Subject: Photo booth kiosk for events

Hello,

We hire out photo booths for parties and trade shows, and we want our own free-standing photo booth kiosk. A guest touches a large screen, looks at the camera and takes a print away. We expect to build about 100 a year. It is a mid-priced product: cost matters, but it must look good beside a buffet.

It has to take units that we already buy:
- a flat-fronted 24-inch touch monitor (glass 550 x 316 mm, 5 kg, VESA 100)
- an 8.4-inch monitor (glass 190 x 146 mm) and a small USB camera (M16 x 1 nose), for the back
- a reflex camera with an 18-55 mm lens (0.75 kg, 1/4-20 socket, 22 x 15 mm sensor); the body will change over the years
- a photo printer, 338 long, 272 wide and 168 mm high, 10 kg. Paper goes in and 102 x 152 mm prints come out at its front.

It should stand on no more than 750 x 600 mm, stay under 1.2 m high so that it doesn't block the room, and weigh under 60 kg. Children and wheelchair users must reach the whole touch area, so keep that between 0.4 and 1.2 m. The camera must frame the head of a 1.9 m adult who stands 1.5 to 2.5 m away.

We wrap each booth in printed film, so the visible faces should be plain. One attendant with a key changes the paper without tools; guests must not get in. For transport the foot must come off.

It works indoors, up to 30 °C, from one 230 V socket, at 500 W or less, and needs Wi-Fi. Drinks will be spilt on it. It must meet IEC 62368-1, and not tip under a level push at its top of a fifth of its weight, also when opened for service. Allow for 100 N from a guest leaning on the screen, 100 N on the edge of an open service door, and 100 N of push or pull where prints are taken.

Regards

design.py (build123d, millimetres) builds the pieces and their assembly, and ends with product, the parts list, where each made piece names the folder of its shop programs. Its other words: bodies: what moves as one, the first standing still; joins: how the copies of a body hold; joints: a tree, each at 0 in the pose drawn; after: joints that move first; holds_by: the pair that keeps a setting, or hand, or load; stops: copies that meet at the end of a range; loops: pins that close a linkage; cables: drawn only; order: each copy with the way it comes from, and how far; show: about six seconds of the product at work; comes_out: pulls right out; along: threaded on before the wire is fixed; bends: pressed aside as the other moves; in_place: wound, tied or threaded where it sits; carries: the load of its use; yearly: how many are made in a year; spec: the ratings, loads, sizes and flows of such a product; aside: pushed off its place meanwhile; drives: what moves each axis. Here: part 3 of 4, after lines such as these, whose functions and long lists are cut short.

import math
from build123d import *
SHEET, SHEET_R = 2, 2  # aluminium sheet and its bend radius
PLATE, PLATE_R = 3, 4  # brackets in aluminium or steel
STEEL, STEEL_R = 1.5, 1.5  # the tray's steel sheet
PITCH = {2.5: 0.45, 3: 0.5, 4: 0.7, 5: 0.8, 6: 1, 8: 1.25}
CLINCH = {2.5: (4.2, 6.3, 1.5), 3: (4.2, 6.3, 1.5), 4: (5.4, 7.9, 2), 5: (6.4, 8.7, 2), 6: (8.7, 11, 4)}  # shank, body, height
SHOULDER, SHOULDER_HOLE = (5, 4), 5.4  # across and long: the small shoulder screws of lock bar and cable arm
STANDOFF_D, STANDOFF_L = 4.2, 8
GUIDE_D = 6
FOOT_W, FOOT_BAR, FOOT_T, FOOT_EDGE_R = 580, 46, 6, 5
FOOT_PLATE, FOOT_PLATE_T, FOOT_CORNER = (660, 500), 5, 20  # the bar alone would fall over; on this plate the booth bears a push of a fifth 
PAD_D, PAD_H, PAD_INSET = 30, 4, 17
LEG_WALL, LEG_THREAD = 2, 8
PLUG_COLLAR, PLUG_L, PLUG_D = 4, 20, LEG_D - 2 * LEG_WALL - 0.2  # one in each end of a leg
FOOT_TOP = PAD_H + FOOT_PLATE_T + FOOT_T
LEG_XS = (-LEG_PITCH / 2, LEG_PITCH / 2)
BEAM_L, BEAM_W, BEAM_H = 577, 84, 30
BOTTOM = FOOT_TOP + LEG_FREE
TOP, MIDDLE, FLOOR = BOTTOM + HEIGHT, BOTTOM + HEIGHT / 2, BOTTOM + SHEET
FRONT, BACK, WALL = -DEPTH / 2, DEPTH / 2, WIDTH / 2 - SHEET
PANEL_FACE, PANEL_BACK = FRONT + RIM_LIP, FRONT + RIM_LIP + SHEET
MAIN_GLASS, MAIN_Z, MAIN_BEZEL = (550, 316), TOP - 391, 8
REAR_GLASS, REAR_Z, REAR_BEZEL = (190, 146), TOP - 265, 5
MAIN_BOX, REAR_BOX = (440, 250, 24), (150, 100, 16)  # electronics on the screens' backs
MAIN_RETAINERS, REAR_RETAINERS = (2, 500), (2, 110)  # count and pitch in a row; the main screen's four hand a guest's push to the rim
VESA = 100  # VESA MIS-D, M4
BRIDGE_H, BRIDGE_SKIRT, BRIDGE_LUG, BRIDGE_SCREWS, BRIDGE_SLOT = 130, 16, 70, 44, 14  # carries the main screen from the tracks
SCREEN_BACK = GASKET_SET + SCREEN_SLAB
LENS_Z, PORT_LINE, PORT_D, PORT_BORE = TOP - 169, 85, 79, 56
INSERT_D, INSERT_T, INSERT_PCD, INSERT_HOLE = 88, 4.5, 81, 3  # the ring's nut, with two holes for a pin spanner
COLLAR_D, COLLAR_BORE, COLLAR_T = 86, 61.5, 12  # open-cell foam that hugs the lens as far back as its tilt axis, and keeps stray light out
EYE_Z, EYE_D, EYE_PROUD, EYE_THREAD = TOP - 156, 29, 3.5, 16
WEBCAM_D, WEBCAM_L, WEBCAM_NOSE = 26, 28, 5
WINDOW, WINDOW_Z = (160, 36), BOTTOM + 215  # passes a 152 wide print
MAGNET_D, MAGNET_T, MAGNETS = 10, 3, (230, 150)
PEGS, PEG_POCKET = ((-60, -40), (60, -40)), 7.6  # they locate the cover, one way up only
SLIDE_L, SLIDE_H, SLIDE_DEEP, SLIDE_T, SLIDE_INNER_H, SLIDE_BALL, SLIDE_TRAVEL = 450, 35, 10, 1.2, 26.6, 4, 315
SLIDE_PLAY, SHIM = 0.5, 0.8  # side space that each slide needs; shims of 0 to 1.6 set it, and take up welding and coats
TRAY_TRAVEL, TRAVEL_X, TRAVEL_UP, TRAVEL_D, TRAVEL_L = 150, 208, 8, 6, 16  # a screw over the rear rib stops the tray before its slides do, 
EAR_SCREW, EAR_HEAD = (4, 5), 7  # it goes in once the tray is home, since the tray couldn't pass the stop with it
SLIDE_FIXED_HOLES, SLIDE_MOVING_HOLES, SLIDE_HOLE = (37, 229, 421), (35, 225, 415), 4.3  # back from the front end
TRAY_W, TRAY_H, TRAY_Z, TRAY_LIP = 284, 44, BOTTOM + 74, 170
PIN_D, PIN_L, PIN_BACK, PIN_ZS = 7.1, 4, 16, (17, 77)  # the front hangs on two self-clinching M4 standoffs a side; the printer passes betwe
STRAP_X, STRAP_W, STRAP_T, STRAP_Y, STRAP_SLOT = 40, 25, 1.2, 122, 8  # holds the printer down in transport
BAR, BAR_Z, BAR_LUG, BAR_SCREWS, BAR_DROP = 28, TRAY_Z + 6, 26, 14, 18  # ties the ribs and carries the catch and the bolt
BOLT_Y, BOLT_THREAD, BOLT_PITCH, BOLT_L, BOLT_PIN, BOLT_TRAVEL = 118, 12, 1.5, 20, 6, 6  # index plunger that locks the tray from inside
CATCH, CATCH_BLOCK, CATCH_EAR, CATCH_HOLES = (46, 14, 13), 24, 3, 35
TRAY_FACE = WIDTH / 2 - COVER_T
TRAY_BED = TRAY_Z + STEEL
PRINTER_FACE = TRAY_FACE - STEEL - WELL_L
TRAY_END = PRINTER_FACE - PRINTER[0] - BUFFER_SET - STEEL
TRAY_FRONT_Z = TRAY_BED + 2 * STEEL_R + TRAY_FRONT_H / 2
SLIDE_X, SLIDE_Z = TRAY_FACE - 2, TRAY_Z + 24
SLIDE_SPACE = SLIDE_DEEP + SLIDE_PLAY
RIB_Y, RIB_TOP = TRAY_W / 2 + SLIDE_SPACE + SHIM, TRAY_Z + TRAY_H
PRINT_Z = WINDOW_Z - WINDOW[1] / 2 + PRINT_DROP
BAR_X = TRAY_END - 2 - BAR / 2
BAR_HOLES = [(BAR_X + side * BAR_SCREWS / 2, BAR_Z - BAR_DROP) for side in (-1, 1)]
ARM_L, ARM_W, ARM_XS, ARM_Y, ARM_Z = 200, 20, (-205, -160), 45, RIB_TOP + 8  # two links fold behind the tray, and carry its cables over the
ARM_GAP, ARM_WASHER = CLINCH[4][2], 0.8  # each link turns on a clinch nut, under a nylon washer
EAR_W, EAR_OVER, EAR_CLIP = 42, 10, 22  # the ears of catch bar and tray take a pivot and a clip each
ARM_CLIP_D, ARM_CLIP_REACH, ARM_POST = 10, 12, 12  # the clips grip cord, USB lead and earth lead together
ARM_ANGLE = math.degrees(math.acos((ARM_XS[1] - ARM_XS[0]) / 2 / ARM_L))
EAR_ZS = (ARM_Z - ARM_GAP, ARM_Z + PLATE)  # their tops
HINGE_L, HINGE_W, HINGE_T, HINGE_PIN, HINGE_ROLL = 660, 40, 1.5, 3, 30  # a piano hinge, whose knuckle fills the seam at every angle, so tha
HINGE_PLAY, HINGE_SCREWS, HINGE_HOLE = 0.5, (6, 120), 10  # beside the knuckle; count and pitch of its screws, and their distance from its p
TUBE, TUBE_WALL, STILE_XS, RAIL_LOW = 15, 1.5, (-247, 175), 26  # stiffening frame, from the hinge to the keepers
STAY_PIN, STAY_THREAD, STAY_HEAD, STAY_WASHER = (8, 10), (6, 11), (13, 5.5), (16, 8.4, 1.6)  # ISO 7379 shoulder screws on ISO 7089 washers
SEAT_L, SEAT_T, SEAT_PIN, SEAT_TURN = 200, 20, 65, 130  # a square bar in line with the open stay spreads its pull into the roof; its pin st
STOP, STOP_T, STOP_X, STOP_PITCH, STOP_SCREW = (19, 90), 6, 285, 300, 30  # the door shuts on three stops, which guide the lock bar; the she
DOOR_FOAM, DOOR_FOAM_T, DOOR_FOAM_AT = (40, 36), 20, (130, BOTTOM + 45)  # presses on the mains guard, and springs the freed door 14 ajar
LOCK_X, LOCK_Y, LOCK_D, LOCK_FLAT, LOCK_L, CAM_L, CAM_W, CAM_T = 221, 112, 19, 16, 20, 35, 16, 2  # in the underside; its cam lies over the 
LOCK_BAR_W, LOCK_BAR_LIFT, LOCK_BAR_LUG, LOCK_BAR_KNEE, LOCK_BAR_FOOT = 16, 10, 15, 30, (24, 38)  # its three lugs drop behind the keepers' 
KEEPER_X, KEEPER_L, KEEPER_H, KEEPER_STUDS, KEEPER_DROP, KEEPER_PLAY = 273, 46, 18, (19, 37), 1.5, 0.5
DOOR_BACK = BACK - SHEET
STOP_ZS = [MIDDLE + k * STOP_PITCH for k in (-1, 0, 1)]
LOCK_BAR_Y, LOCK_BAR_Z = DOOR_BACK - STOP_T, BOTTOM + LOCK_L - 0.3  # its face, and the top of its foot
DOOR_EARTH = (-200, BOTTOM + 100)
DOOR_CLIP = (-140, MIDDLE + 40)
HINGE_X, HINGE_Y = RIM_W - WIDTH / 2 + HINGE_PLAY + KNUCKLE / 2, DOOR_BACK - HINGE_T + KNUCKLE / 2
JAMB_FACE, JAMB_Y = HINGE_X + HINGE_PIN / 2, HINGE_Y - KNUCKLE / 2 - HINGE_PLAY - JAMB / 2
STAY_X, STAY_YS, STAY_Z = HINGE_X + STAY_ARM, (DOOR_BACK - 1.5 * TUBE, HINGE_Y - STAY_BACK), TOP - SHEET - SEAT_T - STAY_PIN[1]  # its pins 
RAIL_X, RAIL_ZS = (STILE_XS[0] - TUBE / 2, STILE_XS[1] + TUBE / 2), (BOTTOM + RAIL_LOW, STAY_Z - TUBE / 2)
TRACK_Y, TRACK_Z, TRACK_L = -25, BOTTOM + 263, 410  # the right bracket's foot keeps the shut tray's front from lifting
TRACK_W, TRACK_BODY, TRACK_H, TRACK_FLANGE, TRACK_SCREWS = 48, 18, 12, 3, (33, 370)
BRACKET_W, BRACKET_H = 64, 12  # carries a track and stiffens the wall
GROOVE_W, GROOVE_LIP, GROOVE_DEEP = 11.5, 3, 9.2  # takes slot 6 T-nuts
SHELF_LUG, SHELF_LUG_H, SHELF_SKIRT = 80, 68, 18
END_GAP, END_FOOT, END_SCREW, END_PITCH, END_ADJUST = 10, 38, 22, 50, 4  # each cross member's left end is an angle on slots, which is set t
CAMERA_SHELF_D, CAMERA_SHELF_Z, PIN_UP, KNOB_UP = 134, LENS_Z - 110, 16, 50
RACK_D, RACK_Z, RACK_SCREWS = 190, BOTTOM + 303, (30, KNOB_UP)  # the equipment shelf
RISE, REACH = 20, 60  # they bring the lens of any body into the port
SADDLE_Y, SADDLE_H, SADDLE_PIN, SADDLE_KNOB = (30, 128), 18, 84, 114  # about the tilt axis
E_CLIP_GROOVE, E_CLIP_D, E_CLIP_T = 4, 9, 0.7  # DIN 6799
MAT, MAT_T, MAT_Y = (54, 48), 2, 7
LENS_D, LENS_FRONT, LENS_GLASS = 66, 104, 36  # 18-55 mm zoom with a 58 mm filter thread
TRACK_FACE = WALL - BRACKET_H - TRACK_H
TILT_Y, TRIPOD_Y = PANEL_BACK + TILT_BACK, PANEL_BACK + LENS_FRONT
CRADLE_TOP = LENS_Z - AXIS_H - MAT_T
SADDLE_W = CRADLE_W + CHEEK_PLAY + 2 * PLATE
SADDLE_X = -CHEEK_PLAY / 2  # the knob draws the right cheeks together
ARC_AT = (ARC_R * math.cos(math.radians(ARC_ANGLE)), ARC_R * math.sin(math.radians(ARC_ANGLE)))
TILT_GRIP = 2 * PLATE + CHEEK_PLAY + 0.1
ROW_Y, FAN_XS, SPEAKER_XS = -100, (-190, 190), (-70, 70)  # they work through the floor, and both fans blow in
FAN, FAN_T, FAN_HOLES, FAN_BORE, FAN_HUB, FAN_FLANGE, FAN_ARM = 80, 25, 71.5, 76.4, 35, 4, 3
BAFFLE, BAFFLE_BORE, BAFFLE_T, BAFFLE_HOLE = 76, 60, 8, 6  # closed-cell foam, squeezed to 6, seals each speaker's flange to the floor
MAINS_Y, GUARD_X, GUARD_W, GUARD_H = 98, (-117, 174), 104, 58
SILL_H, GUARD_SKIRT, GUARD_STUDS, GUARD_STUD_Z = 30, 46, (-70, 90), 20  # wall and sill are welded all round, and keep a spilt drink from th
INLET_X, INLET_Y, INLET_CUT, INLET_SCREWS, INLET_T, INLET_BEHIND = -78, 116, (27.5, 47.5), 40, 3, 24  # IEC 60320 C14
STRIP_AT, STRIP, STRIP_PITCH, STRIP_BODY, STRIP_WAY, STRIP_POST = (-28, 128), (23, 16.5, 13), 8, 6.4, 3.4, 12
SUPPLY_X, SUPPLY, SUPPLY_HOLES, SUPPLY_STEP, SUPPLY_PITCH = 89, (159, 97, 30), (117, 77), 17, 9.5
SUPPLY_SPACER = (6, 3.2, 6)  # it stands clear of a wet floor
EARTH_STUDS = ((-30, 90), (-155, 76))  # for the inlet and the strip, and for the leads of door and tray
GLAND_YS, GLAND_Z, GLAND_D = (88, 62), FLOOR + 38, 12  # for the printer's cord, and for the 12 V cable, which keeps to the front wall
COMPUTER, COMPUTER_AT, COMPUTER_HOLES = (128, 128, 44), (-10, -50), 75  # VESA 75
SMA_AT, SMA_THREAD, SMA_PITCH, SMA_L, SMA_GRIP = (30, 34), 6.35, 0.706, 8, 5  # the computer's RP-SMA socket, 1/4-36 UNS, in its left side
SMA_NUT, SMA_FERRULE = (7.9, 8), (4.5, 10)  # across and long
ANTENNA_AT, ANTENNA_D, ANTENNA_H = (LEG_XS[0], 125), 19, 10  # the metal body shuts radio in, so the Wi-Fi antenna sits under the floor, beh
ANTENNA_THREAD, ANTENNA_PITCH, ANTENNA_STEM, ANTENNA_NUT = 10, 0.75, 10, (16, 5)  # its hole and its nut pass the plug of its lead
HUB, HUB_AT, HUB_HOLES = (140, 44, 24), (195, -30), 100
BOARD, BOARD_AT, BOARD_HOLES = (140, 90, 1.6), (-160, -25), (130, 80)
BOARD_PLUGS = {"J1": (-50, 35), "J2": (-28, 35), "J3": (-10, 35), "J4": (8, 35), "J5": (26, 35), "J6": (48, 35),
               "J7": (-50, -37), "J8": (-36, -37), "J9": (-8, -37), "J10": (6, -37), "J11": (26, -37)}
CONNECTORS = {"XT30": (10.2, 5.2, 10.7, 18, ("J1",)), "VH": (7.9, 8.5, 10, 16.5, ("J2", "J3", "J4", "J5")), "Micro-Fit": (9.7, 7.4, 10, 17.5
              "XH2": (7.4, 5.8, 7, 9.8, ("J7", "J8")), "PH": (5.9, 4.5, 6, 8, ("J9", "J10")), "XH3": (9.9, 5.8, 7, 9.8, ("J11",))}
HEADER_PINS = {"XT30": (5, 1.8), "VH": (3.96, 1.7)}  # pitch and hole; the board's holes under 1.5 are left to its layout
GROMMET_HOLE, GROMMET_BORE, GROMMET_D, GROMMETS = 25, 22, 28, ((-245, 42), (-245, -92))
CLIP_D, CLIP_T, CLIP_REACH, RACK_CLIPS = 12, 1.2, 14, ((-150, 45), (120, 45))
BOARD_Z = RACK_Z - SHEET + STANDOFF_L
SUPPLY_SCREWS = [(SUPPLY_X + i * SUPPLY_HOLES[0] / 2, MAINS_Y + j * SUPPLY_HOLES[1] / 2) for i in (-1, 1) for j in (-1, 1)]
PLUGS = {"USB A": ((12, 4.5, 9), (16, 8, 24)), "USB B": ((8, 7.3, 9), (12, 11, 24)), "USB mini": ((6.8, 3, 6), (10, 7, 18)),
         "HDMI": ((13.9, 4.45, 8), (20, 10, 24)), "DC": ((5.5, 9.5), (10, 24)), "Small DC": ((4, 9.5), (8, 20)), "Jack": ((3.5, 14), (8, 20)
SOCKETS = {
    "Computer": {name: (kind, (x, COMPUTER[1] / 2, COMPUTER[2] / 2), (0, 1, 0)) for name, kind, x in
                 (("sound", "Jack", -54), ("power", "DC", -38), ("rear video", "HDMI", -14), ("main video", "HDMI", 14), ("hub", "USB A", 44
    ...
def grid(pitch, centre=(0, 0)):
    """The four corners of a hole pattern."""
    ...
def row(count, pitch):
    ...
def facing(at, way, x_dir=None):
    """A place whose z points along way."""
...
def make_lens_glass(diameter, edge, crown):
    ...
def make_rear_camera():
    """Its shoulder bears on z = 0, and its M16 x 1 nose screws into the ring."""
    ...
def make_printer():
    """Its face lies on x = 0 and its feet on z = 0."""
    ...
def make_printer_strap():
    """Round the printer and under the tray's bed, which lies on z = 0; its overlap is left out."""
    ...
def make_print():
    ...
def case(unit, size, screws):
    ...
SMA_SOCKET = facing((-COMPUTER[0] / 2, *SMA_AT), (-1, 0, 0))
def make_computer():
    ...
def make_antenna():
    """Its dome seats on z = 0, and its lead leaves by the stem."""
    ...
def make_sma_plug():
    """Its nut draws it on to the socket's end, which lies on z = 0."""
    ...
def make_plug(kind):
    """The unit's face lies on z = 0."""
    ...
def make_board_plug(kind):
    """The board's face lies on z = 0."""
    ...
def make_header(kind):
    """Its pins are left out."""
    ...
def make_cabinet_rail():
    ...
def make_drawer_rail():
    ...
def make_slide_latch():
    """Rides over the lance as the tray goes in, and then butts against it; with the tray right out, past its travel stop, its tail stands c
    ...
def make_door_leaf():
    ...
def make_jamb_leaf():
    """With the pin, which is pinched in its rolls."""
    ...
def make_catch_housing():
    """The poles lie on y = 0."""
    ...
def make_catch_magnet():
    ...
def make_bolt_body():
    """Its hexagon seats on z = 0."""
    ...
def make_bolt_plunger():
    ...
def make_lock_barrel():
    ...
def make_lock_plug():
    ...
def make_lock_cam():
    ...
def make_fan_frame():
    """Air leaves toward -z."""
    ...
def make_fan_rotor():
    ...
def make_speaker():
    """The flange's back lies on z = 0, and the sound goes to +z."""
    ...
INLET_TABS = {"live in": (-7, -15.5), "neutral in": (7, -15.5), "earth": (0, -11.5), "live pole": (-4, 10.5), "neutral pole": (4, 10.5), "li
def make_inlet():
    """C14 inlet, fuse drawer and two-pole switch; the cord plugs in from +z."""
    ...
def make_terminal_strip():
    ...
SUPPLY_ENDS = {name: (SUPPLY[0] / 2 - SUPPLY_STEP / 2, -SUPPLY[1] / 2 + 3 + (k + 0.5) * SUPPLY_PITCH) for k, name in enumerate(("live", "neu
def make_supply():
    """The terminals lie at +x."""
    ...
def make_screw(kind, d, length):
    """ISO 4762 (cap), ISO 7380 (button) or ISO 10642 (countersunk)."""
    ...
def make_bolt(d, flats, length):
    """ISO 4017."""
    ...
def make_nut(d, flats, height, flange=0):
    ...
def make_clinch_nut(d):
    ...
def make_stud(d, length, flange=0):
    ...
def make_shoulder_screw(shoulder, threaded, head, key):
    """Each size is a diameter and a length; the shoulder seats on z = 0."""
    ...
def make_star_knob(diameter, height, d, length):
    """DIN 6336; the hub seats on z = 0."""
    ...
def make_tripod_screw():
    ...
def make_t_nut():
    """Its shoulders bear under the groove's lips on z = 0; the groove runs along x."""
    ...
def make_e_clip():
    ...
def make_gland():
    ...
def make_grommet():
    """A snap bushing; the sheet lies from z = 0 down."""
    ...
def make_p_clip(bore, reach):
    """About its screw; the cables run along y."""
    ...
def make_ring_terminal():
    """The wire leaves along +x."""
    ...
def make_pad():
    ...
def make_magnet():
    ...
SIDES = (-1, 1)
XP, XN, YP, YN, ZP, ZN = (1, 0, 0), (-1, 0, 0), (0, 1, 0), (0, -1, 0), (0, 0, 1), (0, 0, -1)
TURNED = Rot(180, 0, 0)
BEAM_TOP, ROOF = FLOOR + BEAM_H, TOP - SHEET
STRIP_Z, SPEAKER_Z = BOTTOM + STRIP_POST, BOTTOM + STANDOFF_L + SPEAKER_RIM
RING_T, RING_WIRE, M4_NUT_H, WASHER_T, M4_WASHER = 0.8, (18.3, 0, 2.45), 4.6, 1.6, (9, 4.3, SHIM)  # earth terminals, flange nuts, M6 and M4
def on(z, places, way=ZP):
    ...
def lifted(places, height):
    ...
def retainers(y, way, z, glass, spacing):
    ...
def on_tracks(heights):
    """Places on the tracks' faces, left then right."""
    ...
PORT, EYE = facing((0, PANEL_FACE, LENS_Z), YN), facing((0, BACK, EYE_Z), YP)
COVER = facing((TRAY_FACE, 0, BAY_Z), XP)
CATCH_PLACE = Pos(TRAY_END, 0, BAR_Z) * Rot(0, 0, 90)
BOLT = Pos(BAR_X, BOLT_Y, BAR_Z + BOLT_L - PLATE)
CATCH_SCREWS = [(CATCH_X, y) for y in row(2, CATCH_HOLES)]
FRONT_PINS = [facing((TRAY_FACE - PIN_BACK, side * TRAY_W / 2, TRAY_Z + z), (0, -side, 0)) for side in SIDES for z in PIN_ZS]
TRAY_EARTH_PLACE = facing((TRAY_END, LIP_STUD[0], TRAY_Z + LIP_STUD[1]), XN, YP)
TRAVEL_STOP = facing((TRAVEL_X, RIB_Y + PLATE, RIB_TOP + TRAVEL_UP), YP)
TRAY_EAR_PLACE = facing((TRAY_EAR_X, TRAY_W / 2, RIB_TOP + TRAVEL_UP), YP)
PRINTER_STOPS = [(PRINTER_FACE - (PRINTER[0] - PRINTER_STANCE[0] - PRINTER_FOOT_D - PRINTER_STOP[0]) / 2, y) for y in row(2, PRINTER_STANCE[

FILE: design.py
INNER_LINK = Pos(ARM_XS[0], ARM_Y, ARM_Z) * Rot(0, 0, -ARM_ANGLE)
OUTER_LINK = INNER_LINK * Pos(ARM_L, 0, PLATE + ARM_GAP) * Rot(0, 0, 2 * ARM_ANGLE)
ARM_PIVOTS = [INNER_LINK, OUTER_LINK, OUTER_LINK * Pos(ARM_L, 0, 0)]  # on the catch bar, at the elbow and on the tray
ARM_POSTS = [Pos(ARM_XS[0], ARM_Y + EAR_CLIP, EAR_ZS[0] - PLATE) * Rot(0, 0, 180), *[link * Pos(ARM_L / 2, 0, 0) * Rot(0, 0, 90) for link in (INNER_LINK, OUTER_LINK)],
             Pos(ARM_XS[1], ARM_Y + EAR_CLIP, EAR_ZS[1] - STEEL) * Rot(0, 0, 180)]
ARM_CLIPS = lifted(ARM_POSTS, ARM_POST)
LOCK = Pos(LOCK_X, LOCK_Y, BOTTOM) * Rot(0, 0, -90) * Rot(0, 180, 0)
INLET = facing((INLET_X, INLET_Y, BOTTOM), ZN)
SUPPLY_PLACE = Pos(SUPPLY_X, MAINS_Y, FLOOR + SUPPLY_SPACER[2]) * Rot(0, 0, 180)
FANS = [facing((x, ROW_Y, FLOOR + FAN_T), ZN) for x in FAN_XS]
GLANDS = [facing((GUARD_X[0], y, GLAND_Z), XN) for y in GLAND_YS]
GUARD_PLACES = [facing((x, MAINS_Y + GUARD_W / 2, FLOOR + GUARD_STUD_Z), YP) for x in GUARD_STUDS]
EARTH = [Pos(*EARTH_STUDS[stud], FLOOR + tier * (RING_T + M4_NUT_H)) * Rot(0, 0, turn) for stud, tier, turn in ((0, 0, 180), (0, 1, 135), (1, 0, 180), (1, 1, 180))]  # each under its own nut
LEAD_STUDS = [facing((x, DOOR_BACK, z), YN, ZP) for x, z in (DOOR_EARTH, DOOR_CLIP)]
DOOR_EARTH_PLACE, DOOR_CLIP_PLACE = lifted(LEAD_STUDS, WASHER_T)  # on washers that clear the studs' flanges
RACK_CLIP_PLACES = [Pos(x, y, RACK_Z) * Rot(0, 0, -90) for x, y in RACK_CLIPS]
HINGE = Pos(HINGE_X, HINGE_Y, MIDDLE)
HINGE_FIXINGS = [facing((JAMB_FACE + HINGE_T, HINGE_Y - HINGE_HOLE, MIDDLE + z), XP) for z in row(*HINGE_SCREWS)]
STAY_PINS = [facing((STAY_X, STAY_YS[0], STAY_Z), ZP), facing((STAY_X, STAY_YS[1], ROOF - SEAT_T), ZN)]
KEEPERS = [Pos(KEEPER_X, DOOR_BACK, z - LOCK_BAR_W / 2 - KEEPER_DROP) for z in STOP_ZS]
KEEPER_STUD_PLACES = [keeper * facing((-back, 0, -KEEPER_H / 2), YN) for keeper in KEEPERS for back in KEEPER_STUDS]
STOPS = [facing((STOP_X, DOOR_BACK, z), YN) for z in STOP_ZS]
MAIN_CLIPS, REAR_CLIPS = retainers(PANEL_BACK, YP, MAIN_Z, MAIN_GLASS, MAIN_RETAINERS), retainers(DOOR_BACK, YN, REAR_Z, REAR_GLASS, REAR_RETAINERS)
SLIDES = [facing((SLIDE_X, side * (RIB_Y - SHIM), SLIDE_Z), (0, -side, 0)) for side in SIDES]
RIB_HOLES, TRAY_HOLES = ([slide * Pos(-back, 0, 0) for slide in SLIDES for back in holes] for holes in (SLIDE_FIXED_HOLES, SLIDE_MOVING_HOLES))
BAR_PLACES = [facing((x, side * (RIB_Y - SHIM), z), (0, -side, 0)) for side in SIDES for x, z in BAR_HOLES]
BRACKETS = [facing((side * WALL, TRACK_Y, TRACK_Z + TRACK_L / 2), (-side, 0, 0), ZP) for side in SIDES]
TRACK_HOLES = [bracket * Pos(along, across, BRACKET_H) for bracket in BRACKETS for across, along in grid(TRACK_SCREWS)]
RACK_FIXINGS = on_tracks([RACK_Z + z for z in RACK_SCREWS])
BRIDGE, BRIDGE_FIXINGS = Pos(0, PANEL_BACK + SCREEN_BACK + MAIN_BOX[2], MAIN_Z), on_tracks([MAIN_Z + z for z in row(2, BRIDGE_SCREWS)])
SHELF_ENDS, BRIDGE_END = [Pos(-TRACK_FACE, TRACK_Y, z) for z in (CAMERA_SHELF_Z, RACK_Z)], BRIDGE * Pos(-TRACK_FACE, SHEET, 0)
END_FIXINGS = [foot * Pos(END_SCREW, across, 0) for foot in (*SHELF_ENDS, BRIDGE_END * Rot(-90, 0, 0)) for across in row(2, END_PITCH)]
HEIGHT_STOPS = on_tracks([CAMERA_SHELF_Z - SHEET - RISE - 5, CAMERA_SHELF_Z + SHELF_LUG_H + RISE + 5])
HEIGHT_STOPS[0] *= Pos(SHEET, 0, 0)  # at the left, the end angle lies on top of the shelf
HEIGHT_KNOBS, GUIDES = on_tracks([CAMERA_SHELF_Z + KNOB_UP]), on_tracks([CAMERA_SHELF_Z + PIN_UP])
REACH_KNOB = facing((0, TILT_Y + SADDLE_KNOB, CAMERA_SHELF_Z - SHEET), ZN)
TILT_PINS = [facing((SADDLE_X + side * SADDLE_W / 2, TILT_Y, LENS_Z), (side, 0, 0), ZP) for side in SIDES]
TILT_KNOB = facing((SADDLE_X + SADDLE_W / 2, TILT_Y + ARC_AT[0], LENS_Z + ARC_AT[1]), XP)
UNITS = {"Computer": Pos(*COMPUTER_AT, RACK_Z), "Hub": Pos(*HUB_AT, RACK_Z), "Main screen": Pos(0, PANEL_BACK, MAIN_Z),
         "Rear screen": Pos(0, DOOR_BACK, REAR_Z) * Rot(0, 0, 180), "Camera": Pos(0, TRIPOD_Y, CRADLE_TOP + MAT_T), "Printer": Pos(PRINTER_FACE, 0, TRAY_BED)}
ANTENNA, SMA_PLUG = Pos(*ANTENNA_AT, BOTTOM), UNITS["Computer"] * SMA_SOCKET * Pos(0, 0, SMA_L)
IN_USE = [(unit, name) for unit in SOCKETS for name in SOCKETS[unit] if "spare" not in name]


def socket_place(unit, name):
    kind, at, way = SOCKETS[unit][name]
    return UNITS[unit] * facing(at, way)

def headers(kind):
    return [Pos(*BOARD_AT, BOARD_Z + BOARD[2]) * Pos(BOARD_PLUGS[name]) for name in CONNECTORS[kind][-1]]


def plugs(kind):
    """The sockets that take a plug of this kind."""
    return [socket for socket in IN_USE if SOCKETS[socket[0]][socket[1]][0] == kind]


if __name__ == "__main__":
    m4_nut, m5_nut, m4_stud, t_nut = make_nut(4, 7, M4_NUT_H, 10), make_nut(5, 8, 5, 11.8), make_stud(4, 10, 5.5), make_t_nut()
    m3_screw, m4_screw, m6_washer = make_screw("button", 3, 8), make_screw("button", 4, 8), washer(12, 6.4, WASHER_T)
    star_knob, retainer, standoff = make_star_knob(32, 21, 6, 12), make_retainer(), washer(STANDOFF_D, 3, STANDOFF_L)
    small_shoulder, pin = make_shoulder_screw(SHOULDER, (4, 5), (8, 4), 2.5), washer(PIN_D, 4, PIN_L)
    assembly = Compound(children=[
        Pos(0, 0, PAD_H) * make_foot_plate(),  # Foot plate-1
        Pos(0, 0, PAD_H + FOOT_PLATE_T) * make_foot_bar(),  # Foot bar-1
        *[place * make_pad() for place in on(PAD_H, grid([size - 2 * PAD_INSET for size in FOOT_PLATE]))],  # Pad
        *[Pos(x, 0, FOOT_TOP + PLUG_COLLAR) * make_leg() for x in LEG_XS],  # Leg
        *[facing((x, 0, z), way) * make_leg_plug() for x in LEG_XS for z, way in ((FOOT_TOP, ZP), (BEAM_TOP, ZN))],  # Leg plug
        *[facing((x, 0, PAD_H), ZN) * make_screw("countersunk", LEG_THREAD, 30) for x in LEG_XS],  # Foot screw
        *[Pos(x, 0, BEAM_TOP) * make_socket_flange() for x in LEG_XS],  # Socket flange
        *[Pos(x, 0, BEAM_TOP + FOOT_T) * make_screw("cap", LEG_THREAD, 25) for x in LEG_XS],  # Leg screw
        *[place * make_screw("cap", 6, 16) for place in on(BEAM_TOP + FOOT_T, SOCKET_BOLTS)],  # Socket bolt
        *[place * make_clinch_nut(6) for place in on(BEAM_TOP - PLATE, SOCKET_BOLTS, ZN)],  # Beam nut

        Pos(0, 0, MIDDLE) * make_band(),  # Band-1
        *[Pos(0, y, MIDDLE) * Rot(0, 0, turn) * make_rim() for y, turn in ((FRONT, 0), (BACK, 180))],  # Rim
        Pos(0, PANEL_FACE, MIDDLE) * make_front_panel(),  # Front panel-1
        Pos(0, 0, BOTTOM) * make_floor(),  # Floor-1
        Pos(0, 0, FLOOR) * make_floor_beam(),  # Floor beam-1
        *[Pos(0, side * (RIB_Y + PLATE / 2), FLOOR) * make_rib() for side in SIDES],  # Rib
        *[place * make_door_stop() for place in STOPS],  # Door stop

        PORT * make_port_ring(),  # Port ring-1
        PORT * make_port_washer(),  # Port washer-1
        PORT * Pos(0, 0, -SHEET) * make_port_insert(),  # Port insert-1
        PORT * Pos(0, 0, -SHEET - INSERT_T - COLLAR_T) * make_lens_collar(),  # Lens collar-1
        UNITS["Main screen"] * make_main_screen(),  # Main screen-1
        UNITS["Main screen"] * make_pane(MAIN_GLASS, MAIN_BEZEL),  # Main pane-1
        facing((0, PANEL_BACK, MAIN_Z), YP) * make_main_gasket(),  # Main gasket-1
        BRIDGE * make_screen_bridge(),  # Screen bridge-1
        BRIDGE_END * make_bridge_end(),  # Bridge end-1
        *[BRIDGE * facing((x, SHEET, z), YP) * m4_screw for x, z in grid((VESA, VESA))],  # Screen screw
        *[place * m6_washer for place in lifted(BRIDGE_FIXINGS, SHEET)],  # Bridge washer
        *[place * make_screw("cap", 6, 12) for place in lifted(BRIDGE_FIXINGS, SHEET + WASHER_T)],  # Bridge screw
        *[place * retainer for place in MAIN_CLIPS + REAR_CLIPS],  # Retainer
        *[place * m4_stud for place in MAIN_CLIPS + REAR_CLIPS],  # Retainer stud
        *[place * m4_nut for place in lifted(MAIN_CLIPS + REAR_CLIPS, SHEET)],  # Retainer nut

        Pos(0, BACK, MIDDLE) * make_door(),  # Door-1
        *[Pos(x, DOOR_BACK - TUBE / 2, sum(RAIL_ZS) / 2) * make_door_stile() for x in STILE_XS],  # Door stile
        *[Pos(sum(RAIL_X) / 2, DOOR_BACK - TUBE / 2, z) * Rot(0, 90, 0) * make_door_rail() for z in RAIL_ZS],  # Door rail
        HINGE * make_door_leaf(),  # Door leaf-1
        HINGE * Rot(0, 0, -90) * make_jamb_leaf(),  # Jamb leaf-1
        Pos(JAMB_FACE, JAMB_Y, MIDDLE) * make_hinge_jamb(),  # Hinge jamb-1
        *[place * make_screw("button", 4, 10) for place in HINGE_FIXINGS],  # Hinge screw
        Pos(DOOR_FOAM_AT[0], DOOR_BACK - DOOR_FOAM[1] / 2, DOOR_FOAM_AT[1] - DOOR_FOAM_T / 2) * make_door_foam(),  # Door foam-1
        *[place * make_keeper() for place in KEEPERS],  # Keeper
        *[place * make_stud(5, 12, 6.5) for place in KEEPER_STUD_PLACES],  # Door stud
        *[place * m5_nut for place in lifted(KEEPER_STUD_PLACES, PLATE)],  # Door nut
        UNITS["Rear screen"] * screen("Rear screen", REAR_GLASS, REAR_BEZEL, chassis(REAR_GLASS), REAR_BOX),  # Rear screen-1
        UNITS["Rear screen"] * make_pane(REAR_GLASS, REAR_BEZEL),  # Rear pane-1
        facing((0, DOOR_BACK, REAR_Z), YN) * make_rear_gasket(),  # Rear gasket-1
        EYE * make_rear_ring(),  # Rear ring-1
        EYE * Pos(0, 0, -SHEET) * make_rear_camera(),  # Rear camera-1
        EYE * Pos(0, 0, WEBCAM_NOSE - SHEET - 2) * make_lens_glass(EYE_THREAD / 2, 0.8, 0.8),  # Rear lens-1
        *[place * m4_stud for place in LEAD_STUDS],  # Lead stud
        *[place * m6_washer for place in LEAD_STUDS],  # Lead washer
        *[place * m4_nut for place in (DOOR_EARTH_PLACE * Pos(0, 0, RING_T), DOOR_CLIP_PLACE * Pos(0, 0, 2 * CLIP_T))],  # Lead nut
        Pos(STAY_X, STAY_YS[0], RAIL_ZS[1]) * make_stay_lug(),  # Stay lug-1
        Pos(STAY_X, STAY_YS[1], ROOF - SEAT_T / 2) * Rot(0, 0, SEAT_TURN) * Pos(-SEAT_PIN, 0, 0) * make_stay_seat(),  # Stay seat-1
        Pos(STAY_X, STAY_YS[0], STAY_Z + STAY_WASHER[2]) * Rot(0, 0, -90) * make_door_stay(),  # Door stay-1
        *[place * make_shoulder_screw(STAY_PIN, STAY_THREAD, STAY_HEAD, 4) for place in STAY_PINS],  # Stay screw
        *[Pos(STAY_X, y, STAY_Z) * washer(*STAY_WASHER) for y in STAY_YS],  # Stay washer
        LOCK * make_lock_barrel(),  # Lock barrel-1
        LOCK * make_lock_plug(),  # Lock plug-1
        LOCK * make_lock_cam(),  # Lock cam-1
        LOCK * Pos(0, 0, -SHEET - 3) * make_nut(LOCK_D, 22, 3),  # Lock nut-1
        Pos(0, LOCK_BAR_Y, LOCK_BAR_Z) * make_lock_bar(),  # Lock bar-1
        *[place * Pos(0, STOP_SCREW, STOP_T) * small_shoulder for place in STOPS],  # Lock screw

        *[place * make_cabinet_rail() for place in SLIDES],  # Cabinet rail
        *[place * make_drawer_rail() for place in SLIDES],  # Drawer rail
        *[place * make_slide_latch() for place in SLIDES],  # Slide latch
        *[place * m4_screw for place in lifted(RIB_HOLES, SLIDE_T)],  # Rib screw
        *[place * washer(*M4_WASHER) for place in lifted(RIB_HOLES + BAR_PLACES, -SHIM)],  # Shim
        *[place * TURNED * make_clinch_nut(4) for place in lifted(RIB_HOLES, -SHIM - PLATE)],  # Rib nut
        *[place * TURNED * make_screw("button", 4, 5) for place in lifted(TRAY_HOLES, SLIDE_SPACE - SLIDE_T)],  # Tray screw
        *[place * make_clinch_nut(4) for place in lifted(TRAY_HOLES, SLIDE_SPACE + STEEL)],  # Tray nut
        Pos(0, 0, TRAY_Z) * make_tray(),  # Tray-1
        TRAY_EARTH_PLACE * Pos(0, 0, -STEEL) * make_stud(4, 10),  # Lip stud-1
        TRAY_EARTH_PLACE * Pos(0, 0, RING_T) * m4_nut,  # Lip nut-1
        *[place * pin for place in FRONT_PINS],  # Front pin
        Pos(TRAY_FACE, 0, TRAY_FRONT_Z) * make_tray_front(),  # Tray front-1
        Pos(TRAY_FACE - STEEL, 0, WINDOW_Z - WINDOW[1] / 2) * make_print_well(),  # Print well-1
        facing((TRAY_END + STEEL, 0, SLIDE_Z), XP) * make_printer_buffer(),  # Printer buffer-1
        *[place * make_printer_stop() for place in on(TRAY_BED, PRINTER_STOPS)],  # Printer stop
        UNITS["Printer"] * make_printer(),  # Printer-1
        Pos(STRAP_X, 0, TRAY_BED) * make_printer_strap(),  # Printer strap-1
        UNITS["Printer"] * make_plug_hood(),  # Plug hood-1
        Pos(PRINTER_FACE - 1, 0, PRINT_Z) * make_print(),  # Print-1
        COVER * make_bay_cover(),  # Bay cover-1
        *[COVER * Pos(at) * make_magnet() for at in grid(MAGNETS)],  # Magnet
        *[COVER * Pos(*at, -STEEL) * pin for at in PEGS],  # Cover peg
        Pos(BAR_X, 0, BAR_Z) * make_catch_bar(),  # Catch bar-1
        *[place * make_bolt(4, 7, 10) for place in lifted(BAR_PLACES, PLATE)],  # Bar screw
        *[place * TURNED * make_clinch_nut(4) for place in lifted(BAR_PLACES, -SHIM - PLATE)],  # Bar nut
        TRAVEL_STOP * Pos(0, 0, -PLATE) * TURNED * make_clinch_nut(TRAVEL_D),  # Travel nut-1
        *[TRAVEL_STOP * Pos(0, 0, k * WASHER_T) * m6_washer for k in (0, 1)],  # Travel washer
        TRAVEL_STOP * Pos(0, 0, 2 * WASHER_T) * make_screw("cap", TRAVEL_D, TRAVEL_L),  # Travel stop-1
        TRAY_EAR_PLACE * Pos(0, 0, -STEEL) * TURNED * make_clinch_nut(EAR_SCREW[0]),  # Ear nut-1
        TRAY_EAR_PLACE * washer(*M4_WASHER),  # Ear washer-1
        TRAY_EAR_PLACE * Pos(0, 0, M4_WASHER[2]) * make_screw("cap", *EAR_SCREW),  # Ear screw-1
        CATCH_PLACE * make_catch_housing(),  # Catch housing-1
        CATCH_PLACE * make_catch_magnet(),  # Catch magnet-1
        *[place * m3_screw for place in on(BAR_Z + CATCH_EAR, CATCH_SCREWS)],  # Catch screw
        *[place * make_clinch_nut(3) for place in on(BAR_Z - PLATE, CATCH_SCREWS, ZN)],  # Catch nut
        Pos(BAR_X, BOLT_Y, BAR_Z) * make_bolt_boss(),  # Bolt boss-1
        BOLT * make_bolt_body(),  # Bolt body-1
        BOLT * make_bolt_plunger(),  # Bolt plunger-1
        *[place * make_arm_link() for place in (INNER_LINK, OUTER_LINK)],  # Arm link
        *[place * make_clinch_nut(4) for place in lifted(ARM_PIVOTS, -ARM_GAP)],  # Arm nut
        *[place * washer(10, 5.3, ARM_WASHER) for place in lifted(ARM_PIVOTS, PLATE)],  # Arm washer
        *[place * small_shoulder for place in ARM_PIVOTS],  # Arm pivot
        *[place * washer(PIN_D, 4, ARM_POST) for place in ARM_POSTS],  # Arm post
        *[place * make_p_clip(ARM_CLIP_D, ARM_CLIP_REACH) for place in ARM_CLIPS],  # Arm clip
        *[place * m4_screw for place in lifted(ARM_CLIPS, 2 * CLIP_T)],  # Arm screw

        *[place * make_wall_bracket() for place in BRACKETS],  # Wall bracket
        *[place * TURNED * make_clinch_nut(4) for place in lifted(TRACK_HOLES, -SHEET)],  # Bracket nut
        *[place * make_track() for place in lifted(BRACKETS, BRACKET_H)],  # Track
        *[place * m4_screw for place in lifted(TRACK_HOLES, TRACK_FLANGE)],  # Track screw
        *[place * t_nut for place in lifted(RACK_FIXINGS + HEIGHT_STOPS + HEIGHT_KNOBS + BRIDGE_FIXINGS, -GROOVE_LIP)],  # T-nut
        *[place * make_screw("cap", 6, 8) for place in HEIGHT_STOPS],  # Height stop
        Pos(0, TRACK_Y, CAMERA_SHELF_Z) * make_camera_shelf(),  # Camera shelf-1
        *[place * make_shelf_end() for place in SHELF_ENDS],  # Shelf end
        *[place * TURNED * make_clinch_nut(4) for place in lifted(END_FIXINGS, -SHEET)],  # End nut
        *[place * washer(*M4_WASHER) for place in lifted(END_FIXINGS, SHEET)],  # End washer
        *[place * m4_screw for place in lifted(END_FIXINGS, SHEET + M4_WASHER[2])],  # End screw
        *[place * make_clinch_nut(6) for place in lifted(GUIDES, SHEET)],  # Guide nut
        *[place * make_screw("cap", GUIDE_D, 12) for place in lifted(GUIDES, SHEET + CLINCH[6][2])],  # Guide screw
        *[place * m6_washer for place in lifted(HEIGHT_KNOBS, SHEET)],  # Height washer
        *[place * star_knob for place in lifted(HEIGHT_KNOBS, SHEET + WASHER_T)],  # Height knob
        Pos(SADDLE_X, TILT_Y, LENS_Z) * make_saddle(),  # Saddle-1
        *[Pos(0, TILT_Y + y, CAMERA_SHELF_Z + PLATE) * make_clinch_nut(6) for y in (SADDLE_PIN, SADDLE_KNOB)],  # Saddle nut
        Pos(0, TILT_Y + SADDLE_PIN, CAMERA_SHELF_Z + PLATE + CLINCH[6][2]) * make_screw("cap", GUIDE_D, 12),  # Saddle screw-1
        REACH_KNOB * m6_washer,  # Reach washer-1
        REACH_KNOB * Pos(0, 0, WASHER_T) * star_knob,  # Reach knob-1
        Pos(0, TILT_Y, LENS_Z) * make_cradle(),  # Cradle-1
        *[place * make_tilt_pin() for place in TILT_PINS],  # Tilt pin
        *[place * make_e_clip() for place in lifted(TILT_PINS, -TILT_GRIP - E_CLIP_T - 0.05)],  # Pin clip
        TILT_KNOB * Pos(0, 0, -2 * PLATE) * TURNED * make_clinch_nut(5),  # Cradle nut-1
        TILT_KNOB * washer(10, 5.3, 1),  # Tilt washer-1
        TILT_KNOB * Pos(0, 0, 1) * make_star_knob(25, 16, 5, 10),  # Tilt knob-1
        Pos(0, TRIPOD_Y, CRADLE_TOP) * make_camera_mat(),  # Camera mat-1
        UNITS["Camera"] * make_camera(),  # Camera-1
        facing((0, PANEL_BACK + 6, LENS_Z), YN) * make_lens_glass(LENS_GLASS, 1.5, 2.5),  # Lens-1
        facing((0, TRIPOD_Y, CRADLE_TOP - PLATE), ZN) * make_tripod_screw(),  # Tripod screw-1

        Pos(0, TRACK_Y, RACK_Z) * make_equipment_shelf(),  # Equipment shelf-1
        *[place * make_screw("cap", 6, 10) for place in lifted(RACK_FIXINGS, SHEET)],  # Shelf screw
        UNITS["Computer"] * make_computer(),  # Computer-1
        UNITS["Hub"] * case("Hub", HUB, [(side * HUB_HOLES / 2, 0) for side in SIDES]),  # Hub-1
        *[place * m4_screw for place in on(RACK_Z - SHEET, COMPUTER_SCREWS + HUB_SCREWS, ZN)],  # Unit screw
        Pos(*BOARD_AT, BOARD_Z) * make_control_board(),  # Control board-1
        *[place * standoff for place in on(RACK_Z - SHEET, BOARD_POSTS)],  # Board post
        *[place * m3_screw for place in on(BOARD_Z + BOARD[2], BOARD_POSTS)],  # Board screw
        *[place * make_header("XT30") for place in headers("XT30")],  # XT30 header
        *[place * make_board_plug("XT30") for place in headers("XT30")],  # XT30 plug
        *[place * make_header("VH") for place in headers("VH")],  # VH header
        *[place * make_board_plug("VH") for place in headers("VH")],  # VH plug
        *[place * make_header("Micro-Fit") for place in headers("Micro-Fit")],  # Micro-Fit header
        *[place * make_board_plug("Micro-Fit") for place in headers("Micro-Fit")],  # Micro-Fit plug
        *[place * make_header("XH2") for place in headers("XH2")],  # XH2 header
        *[place * make_board_plug("XH2") for place in headers("XH2")],  # XH2 plug
        *[place * make_header("PH") for place in headers("PH")],  # PH header
        *[place * make_board_plug("PH") for place in headers("PH")],  # PH plug
        *[place * make_header("XH3") for place in headers("XH3")],  # XH3 header
        *[place * make_board_plug("XH3") for place in headers("XH3")],  # XH3 plug
        *[place * make_grommet() for place in on(RACK_Z, GROMMETS)],  # Grommet
        *[place * make_p_clip(CLIP_D, CLIP_REACH) for place in (*RACK_CLIP_PLACES, DOOR_CLIP_PLACE)],  # Cable clip
        *[place * make_stud(4, 12) for place in lifted(RACK_CLIP_PLACES, -SHEET)],  # Clip stud
        *[place * m4_nut for place in lifted(RACK_CLIP_PLACES, 2 * CLIP_T)],  # Clip nut
        *[socket_place(*socket) * make_plug("USB A") for socket in plugs("USB A")],  # USB A plug
        *[socket_place(*socket) * make_plug("USB B") for socket in plugs("USB B")],  # USB B plug
        *[socket_place(*socket) * make_plug("USB mini") for socket in plugs("USB mini")],  # USB mini plug
        *[socket_place(*socket) * make_plug("HDMI") for socket in plugs("HDMI")],  # HDMI plug
        *[socket_place(*socket) * make_plug("DC") for socket in plugs("DC")],  # DC plug
        *[socket_place(*socket) * make_plug("Small DC") for socket in plugs("Small DC")],  # Small DC plug
        *[socket_place(*socket) * make_plug("Jack") for socket in plugs("Jack")],  # Jack plug
        *[socket_place(*socket) * make_plug("C13") for socket in plugs("C13")],  # C13 plug
        ANTENNA * make_antenna(),  # Antenna-1
        ANTENNA * Pos(0, 0, SHEET) * make_nut(ANTENNA_THREAD, *ANTENNA_NUT),  # Stem nut-1
        SMA_PLUG * make_sma_plug(),  # SMA plug-1

        *[place * make_fan_frame() for place in FANS],  # Fan frame
        *[place * make_fan_rotor() for place in FANS],  # Fan rotor
        *[Pos(x, ROW_Y, FLOOR + FAN_T) * make_fan_guard() for x in FAN_XS],  # Fan guard
        *[place * make_stud(4, 35) for place in on(BOTTOM, FAN_STUDS)],  # Fan stud
        *[place * m4_nut for place in on(FLOOR + FAN_T + SHEET, FAN_STUDS)],  # Fan nut
        *[facing((x, ROW_Y, SPEAKER_Z), ZN) * make_speaker() for x in SPEAKER_XS],  # Speaker
        *[Pos(x, ROW_Y, SPEAKER_Z - BAFFLE_T) * make_speaker_gasket() for x in SPEAKER_XS],  # Speaker gasket
        *[place * standoff for place in on(BOTTOM, SPEAKER_POSTS)],  # Speaker post
        *[place * m3_screw for place in on(SPEAKER_Z, SPEAKER_POSTS)],  # Speaker screw
        INLET * make_inlet(),  # Mains inlet-1
        *[place * make_screw("countersunk", 3, 8) for place in on(BOTTOM - INLET_T, INLET_BOLTS, ZN)],  # Inlet screw
        *[place * make_clinch_nut(3) for place in on(FLOOR, INLET_BOLTS)],  # Inlet nut
        Pos(*STRIP_AT, STRIP_Z) * Rot(0, 0, 90) * make_terminal_strip(),  # Terminal strip-1
        *[place * washer(STANDOFF_D, 2.5, STRIP_POST) for place in on(BOTTOM, STRIP_BOLTS)],  # Strip post
        *[place * make_screw("button", 2.5, 12) for place in on(STRIP_Z + STRIP_BODY, STRIP_BOLTS)],  # Strip screw
        SUPPLY_PLACE * make_supply(),  # Power supply-1

        *[place * washer(*SUPPLY_SPACER) for place in on(FLOOR, SUPPLY_SCREWS)],  # Supply spacer
        *[place * make_screw("button", 3, 10) for place in on(BOTTOM, SUPPLY_SCREWS, ZN)],  # Supply screw
        *[place * make_stud(4, 16) for place in on(BOTTOM, EARTH_STUDS)],  # Earth stud
        *[place * make_ring_terminal() for place in (*EARTH, DOOR_EARTH_PLACE, TRAY_EARTH_PLACE)],  # Earth terminal
        *[place * m4_nut for place in lifted(EARTH, RING_T)],  # Earth nut
        Pos(0, MAINS_Y, FLOOR) * make_guard_wall(),  # Guard wall-1
        Pos(0, MAINS_Y + GUARD_W / 2, FLOOR) * make_guard_sill(),  # Guard sill-1
        Pos(0, MAINS_Y, FLOOR) * make_mains_guard(),  # Mains guard-1
        *[place * make_stud(4, 10) for place in lifted(GUARD_PLACES, -SHEET)],  # Guard stud
        *[place * m4_nut for place in lifted(GUARD_PLACES, SHEET)],  # Guard nut
        *[place * make_gland() for place in GLANDS],  # Gland
        *[place * make_nut(GLAND_D, 15, 2.8) for place in lifted(GLANDS, -SHEET - 2.8)],  # Gland nut
    ])


# ================================================================ cables
CABLE_BEND = 3.6  # radius, in diameters
THIN, WIRE, TWIN, SIGNAL, COAX, USB, VIDEO, CORD, FEED = 1.4, 2.5, 3.5, 2.4, 2.5, 4, 5.5, 6.5, 7  # diameters
LOOM_Z, RUN_Y = RACK_Z + 55, -BEAM_W / 2 - 7  # over the shelf's units, and along the floor beam
LOOP_X, LOOP_Y, LOOP_Z = -215, 90, MIDDLE + 120  # the slack of the door's cables


def cable(d, colour, *route):
    """A cable along a line of corners, which it rounds; a body's name claims the corners after it."""
    body, corners = "frame", []
    for item in route:
        if isinstance(item, str):
            body = item
        else:
            corners.append((body, Vector(item)))
    ways = [(b - a).normalized() for (_, a), (_, b) in zip(corners, corners[1:])]
    through = [(*corners[0], ways[0])]
    for (body, corner), before, after in zip(corners[1:], ways, ways[1:]):
        back = CABLE_BEND * d * math.tan(math.radians(before.get_angle(after)) / 2)
        through += [(body, corner - before * back, before), (body, corner + after * back, after)][: 2 if back > 0.1 else 1]
    through.append((*corners[-1], ways[-1]))
    return {"d": d, "finish": f"{colour} rubber", "through": [[body, [round(v, 2) for v in at], [round(v, 3) for v in way]] for body, at, way in through]}


def leaving(place, start, length, way=ZP):
    """Where a lead leaves a part, and its first corner."""
    return [(place * Pos(Vector(start) + Vector(way) * step)).position for step in (0, length)]


def from_plug(unit, name, length):
    return leaving(socket_place(unit, name), (0, 0, PLUGS[SOCKETS[unit][name][0]][1][-1]), length)


def to_plug(unit, name, length):
    return from_plug(unit, name, length)[::-1]


def from_board(plug, z):
    top = BOARD_Z + BOARD[2] + next(mated for *_, mated, names in CONNECTORS.values() if plug in names)
    return leaving(Pos(*BOARD_AT, top), (*BOARD_PLUGS[plug], 0), z - top)


def to_printer(name, z):
    """Rises from the height z into the underside of an angled plug."""
    _, high, long = PLUGS[SOCKETS["Printer"][name][0]][1]
    end = socket_place("Printer", name).position - Vector(0.75 * long, 0, high / 2)
    return [level(end, z), end]


def from_inlet(tab, length):
    return leaving(INLET, (*INLET_TABS[tab], 4 - INLET_BEHIND - 8), length + 4, ZN)


def from_strip(pole, side, length):
    return leaving(Pos(*STRIP_AT, STRIP_Z), (side * STRIP[1] / 2, pole * STRIP_PITCH, STRIP_WAY), length, (side, 0, 0))


def from_supply(end, length, way=XP):
    x, y = SUPPLY_ENDS[end]
    return leaving(SUPPLY_PLACE, (SUPPLY[0] / 2, y, 14) if way == XP else (x, y, SUPPLY[2] - 10.5), length, way)


def from_ring(place, length):
    return leaving(place, RING_WIRE, length, XP)


def level(corner, z):
    return (corner.X, corner.Y, z)


def dropping(end, z):
    """Comes down from the height z on to the corner before a plug."""
    return [level(end[0], z), *end]


def down_grommet(k, shift, top, bottom):
    x, y = GROMMETS[k][0] + shift[0], GROMMETS[k][1] + shift[1]
    return [(x, y, top), (x, y, bottom)]


def to_floor(plug, colours, shift, z, x, y):
    """A pair of wires from the board, through the front grommet and along the beam, to a fan or a speaker."""
    top = LOOM_Z - 20 + 3 * shift[0]
    run = [*down_grommet(1, shift, top, FLOOR + 70), (FAN_XS[0] - FAN / 2 - 5, RUN_Y, z)]
    return [cable(THIN, colour, *[corner + Vector(1.25 * side, 0, 0) for corner in from_board(plug, top)], *[Vector(corner) + Vector(1, 1, 1) * side / 2 for corner in run],
                  (x + 2 * side, RUN_Y + side / 2, z + side / 2), (x + 2 * side, y, z + side / 2)) for side, colour in zip(SIDES, colours)]


def to_door(shift, spread):
    """Through the shelf's left clip, in an upright loop beside the hinge, and through the door's clip; spread keeps the loops apart."""
    y, lift = RACK_CLIPS[0][1] + CLIP_REACH + shift[0], CLIP_D / 2 + CLIP_T + shift[1]
    door_y, door_z = DOOR_BACK - WASHER_T - lift, DOOR_CLIP[1] - CLIP_REACH + shift[0]
    x, top = LOOP_X - spread, LOOP_Z + spread
    return [(RACK_CLIPS[0][0] + 35, y, RACK_Z + lift), (x, y, RACK_Z + lift), (x, LOOP_Y - spread, top),
            "door", (x, door_y, top), (x, door_y, door_z), (DOOR_CLIP[0] + 45, door_y, door_z)]


def on_arm(k, out, up, along=0):
    """A place in the arm's clip k: to the outside of the elbow, up, and on toward the tray."""
    turn = (-1, 1, 1, 1)[k]
    return (ARM_CLIPS[k] * Pos(-ARM_CLIP_REACH - turn * out, -turn * along, ARM_CLIP_D / 2 + CLIP_T + up)).position


def along_arm(out, up, lead):
    """Into the catch bar's clip, along both links with a loop at the elbow, and through the tray's clip."""
    elbow, half = OUTER_LINK.position, ARM_W + 5 + out
    inner, outer = ((elbow.X + side * half, elbow.Y + 10 - out, on_arm(k, out, up).Z) for side, k in ((-1, 1), (1, 2)))
    return [on_arm(0, out, up, -lead), on_arm(0, out, up, 12), "inner link", on_arm(1, out, up, -12), on_arm(1, out, up, 12), inner,
            "outer link", outer, on_arm(2, out, up, -12), on_arm(2, out, up, 12), "tray", on_arm(3, out, up, -12)]


def feed(end, colour, side):
    """One core of the 12 V cable: its stripped ends, at the supply and at the board."""
    start, core = from_supply(end, GLAND_Z - SUPPLY_PLACE.position.Z - SUPPLY[2] + 10.5, ZP), Vector(0.55 * WIRE * side, 0, 0)
    header = [corner + Vector(HEADER_PINS["XT30"][0] / 2 * side, 0, 0) for corner in from_board("J1", LOOM_Z)]
    low = FEED_ENDS[0] + core.rotate(Axis.Z, -90)
    return [cable(WIRE, colour, *start, (start[1].X + 2 * WIRE * side, low.Y, GLAND_Z), low), cable(WIRE, colour, FEED_ENDS[1] + core, level(FEED_ENDS[1] + core, LOOM_Z), *header[::-1])]


CLIP_Y, CLIP_Z = RACK_CLIPS[1][1] + CLIP_REACH, RACK_Z + CLIP_D / 2 + CLIP_T
SHEATH_END = Vector(INLET_X - 20, GLAND_YS[0], GLAND_Z)  # the printer's cord is stripped inside the guard
FEED_ENDS = Vector(0, GLAND_YS[1], GLAND_Z), Vector(GROMMETS[0][0], GROMMETS[0][1] - 4, RACK_Z + 25)  # the 12 V cable keeps its sheath past all mains wiring
COAX_AT, COAX_ZS = (-7, 1), (RACK_Z + SMA_AT[1], FLOOR + 24)  # its place in the rear grommet, and its heights over the board and over the floor
CORD_AT, DATA_AT, BOND_AT = (1.7, 0), (-2.9, 0.5), (-1.6, -3.3)  # how the three lie in the arm's clips
# Rails. Mains, 230 V 2.2 A: inlet, T4A fuse and two-pole switch, terminal strip; from there the supply (0.8 A) and the printer (1.4 A).
# Earth: inlet, main stud, strip, and from there the printer and the supply, each by a wire of its own; door and tray have leads from a second stud.
# 12 V 12.5 A from the supply to the control board's J1 (9 A at most; its plug fits no outlet), and from its fuses: J2 computer 3 A, J3 main screen 2.5 A,
# J4 rear screen 0.5 A, J5 hub 0.9 A. 8 V 1 A from the board's converter: J6 camera. 5 V from the hub: rear camera.
# Fans: J7 and J8, 12 V 0.18 A each, switched by the board's thermistor. 5 V 1.3 A from a second converter: the amplifiers that J11 feeds, and their speakers on J9 and J10.
# Data: HDMI from the computer to both screens; USB by way of the hub to the camera, the rear camera, the printer and the touch panel.
# Radio: the antenna's own RG-316 lead rises through the rear grommet to the computer's RP-SMA socket.
CABLES = [
    cable(WIRE, "brown", *from_inlet("live in", 10), *from_inlet("live pole", 10)[::-1]),
    cable(WIRE, "blue", *from_inlet("neutral in", 10), *from_inlet("neutral pole", 10)[::-1]),
    cable(WIRE, "brown", *from_inlet("live", 18), *dropping(from_strip(1, -1, 14)[::-1], FLOOR + 48)),
    cable(WIRE, "blue", *from_inlet("neutral", 12), *dropping(from_strip(0, -1, 14)[::-1], FLOOR + 42)),
    cable(WIRE, "green", *from_inlet("earth", 20), *dropping(from_ring(EARTH[0], 10)[::-1], FLOOR + 50)),
    cable(WIRE, "green", *from_ring(EARTH[1], 24), from_strip(-1, -1, 0)[0]),
    cable(WIRE, "brown", *from_strip(1, 1, 8), *from_supply("live", 8)[::-1]),
    cable(WIRE, "blue", *from_strip(0, 1, 10), *from_supply("neutral", 8)[::-1]),
    cable(WIRE, "green", *from_strip(-1, 1, 12), *from_supply("earth", 8)[::-1]),
    cable(WIRE, "green", *from_ring(EARTH[2], 20), (LOOP_X - 15, LOOP_Y + 20, DOOR_EARTH[1] + 110), "door", *from_ring(DOOR_EARTH_PLACE, 60)[::-1]),
    cable(WIRE, "green", *from_ring(EARTH[3], 12), *along_arm(*BOND_AT, 22), on_arm(3, *BOND_AT, 17), *from_ring(TRAY_EARTH_PLACE, 21)[::-1]),
    *[cable(WIRE, colour, SHEATH_END, SHEATH_END + Vector(12, 0, 0), *dropping(from_strip(pole, -1, 18)[::-1], GLAND_Z)) for pole, colour in ((1, "brown"), (0, "blue"), (-1, "green"))],
    cable(CORD, "black", SHEATH_END, (GUARD_X[0] - 65, GLAND_YS[0], GLAND_Z), *along_arm(*CORD_AT, 34), *to_printer("mains", on_arm(3, *CORD_AT).Z)),
    cable(FEED, "grey", FEED_ENDS[0], (GUARD_X[0] - 60, GLAND_YS[1], GLAND_Z), level(FEED_ENDS[1], GLAND_Z), FEED_ENDS[1]),
    *feed("plus", "red", -1), *feed("minus", "black", 1),
    cable(TWIN, "black", *from_board("J2", LOOM_Z + 5), *dropping(to_plug("Computer", "power", 35), LOOM_Z + 5)),
    cable(TWIN, "black", *from_board("J3", MAIN_Z + 20), *to_plug("Main screen", "power", 45)),
    cable(TWIN, "black", *from_board("J4", LOOM_Z - 5), (RACK_CLIPS[0][0] + 35, CLIP_Y - 3.4, LOOM_Z - 5), *to_door((-3.4, 1.6), 7), *dropping(to_plug("Rear screen", "power", 25), REAR_Z - 80)),
    cable(TWIN, "black", *from_board("J5", LOOM_Z + 15), *dropping(to_plug("Hub", "power", 25), LOOM_Z + 15)),
    cable(TWIN, "black", *from_board("J6", LOOM_Z + 25), (140, CLIP_Y + 20, LOOM_Z + 25), (140, CLIP_Y + 20, LENS_Z - 14), "cradle", *to_plug("Camera", "power", 65)),
    *to_floor("J7", ("red", "black"), (-4, -4), FLOOR + 8, FAN_XS[0], ROW_Y + FAN / 2),
    *to_floor("J8", ("red", "black"), (-1, 4), FLOOR + 11, FAN_XS[1], ROW_Y + FAN / 2),
    *to_floor("J9", ("white", "grey"), (2, -4), FLOOR + 14, SPEAKER_XS[0], ROW_Y + 28.2),
    *to_floor("J10", ("white", "grey"), (5, 4), FLOOR + 17, SPEAKER_XS[1], ROW_Y + 27.5),
    cable(SIGNAL, "black", *from_board("J11", LOOM_Z), *dropping(to_plug("Computer", "sound", 25), LOOM_Z)),
    cable(COAX, "brown", *leaving(SMA_PLUG, (0, 0, SMA_NUT[1] - SMA_GRIP + SMA_FERRULE[1]), 140), *down_grommet(0, COAX_AT, *COAX_ZS),
          *leaving(ANTENNA, (0, 0, ANTENNA_STEM), COAX_ZS[1] - BOTTOM - ANTENNA_STEM)[::-1]),
    cable(VIDEO, "black", *dropping(to_plug("Computer", "main video", 35), MAIN_Z + 20)[::-1], *to_plug("Main screen", "video", 45)),
    cable(VIDEO, "black", *from_plug("Computer", "rear video", 24), *to_door((1, -2.6), 0), *dropping(to_plug("Rear screen", "video", 30), REAR_Z - 85)),
    cable(USB, "black", *from_plug("Computer", "hub", 18), Vector(*COMPUTER_AT, RACK_Z) + (80, 106, HUB[2] / 2), *to_plug("Hub", "computer", 31)),
    cable(USB, "black", *dropping(to_plug("Hub", "touch", 20), MAIN_Z + 20)[::-1], *to_plug("Main screen", "touch", 45)),
    cable(USB, "black", *from_plug("Hub", "camera", 65), (160, CLIP_Y + 20, LENS_Z + 8), "cradle", *to_plug("Camera", "data", 90)),
    cable(USB, "black", from_plug("Hub", "rear camera", 0)[0], (HUB_AT[0] - 57, CLIP_Y - 2.5, CLIP_Z), (RACK_CLIPS[1][0] - 30, CLIP_Y - 2.5, CLIP_Z), *to_door((1.6, 3), -7),
          (DOOR_CLIP[0] + 60, DOOR_BACK - 60, DOOR_CLIP[1]), (DOOR_CLIP[0] + 60, DOOR_BACK - 60, EYE_Z), *leaving(EYE, (0, 0, -SHEET - WEBCAM_L), 25, ZN)[::-1]),
    cable(USB, "black", from_plug("Hub", "printer", 0)[0], (HUB_AT[0] - 38, CLIP_Y + 2.5, CLIP_Z), (RACK_CLIPS[1][0] - 30, CLIP_Y + 2.5, CLIP_Z), (60, 30, RACK_Z + 3), (-210, 30, RACK_Z + 3),
          (-210, 30, LOOM_Z - 15), *down_grommet(0, (0, 4), LOOM_Z - 15, RACK_Z - 70), (ARM_XS[0] + 10, ARM_Y + 15, RACK_Z - 70), level(on_arm(0, *DATA_AT, -24), ARM_Z + 60),
          *along_arm(*DATA_AT, 24), *to_printer("data", on_arm(3, *DATA_AT).Z)),
]


# ================================================================ product
def each(name, last, first=1):
    return [f"{name}-{k}" for k in range(first, last + 1)]


def joined(copies, others, how):
    """Joins the copies, in even shares, to the others."""
    return [[copy, others[k * len(others) // len(copies)], how] for k, copy in enumerate(copies)]


def made(name, material, finish, **more):
    return {name: {"folder": name.lower().replace(" ", "_"), "material": material, "finish": finish, **more}}


def bought(names, what, finish=None, material=None, grams=None, **more):
    unit = {"finish": finish, "material": material, "grams": grams} if finish else {}
    return {name: {"bought": what, **unit, **more} for name in names.split(", ")}


def thread(male, d, start, end, at=(0, 0), pitch=None):
    return {"male": male, "d": d, "pitch": pitch or PITCH[d], "from": [*at, start], "to": [*at, end]}


def weld_stud(names, d, length):
    return bought(names, f"weld stud M{d} x {length}, ISO 13918 PT, aluminium AlMg3", "aluminium", ALU, round(0.0021 * d * d * length, 2), threads=[thread(True, d, 2, length)])


def put(copies, *moves):
    """A step of the order; the moves lead from the place outward."""
    return {"put": [copies] if isinstance(copies, str) else copies, "path": [list(move) for move in moves]}


def by(way, length):
    return tuple(length * v for v in way)


def group(name, *steps):
    return {"group": name, "steps": list(steps)}


def pairs(name, count, ways, length, *onward):
    """Even shares of the copies, each from its own side."""
    share = count // len(ways)
    return [put(each(name, share * (k + 1), share * k + 1), by(way, length), *onward) for k, way in enumerate(ways)]
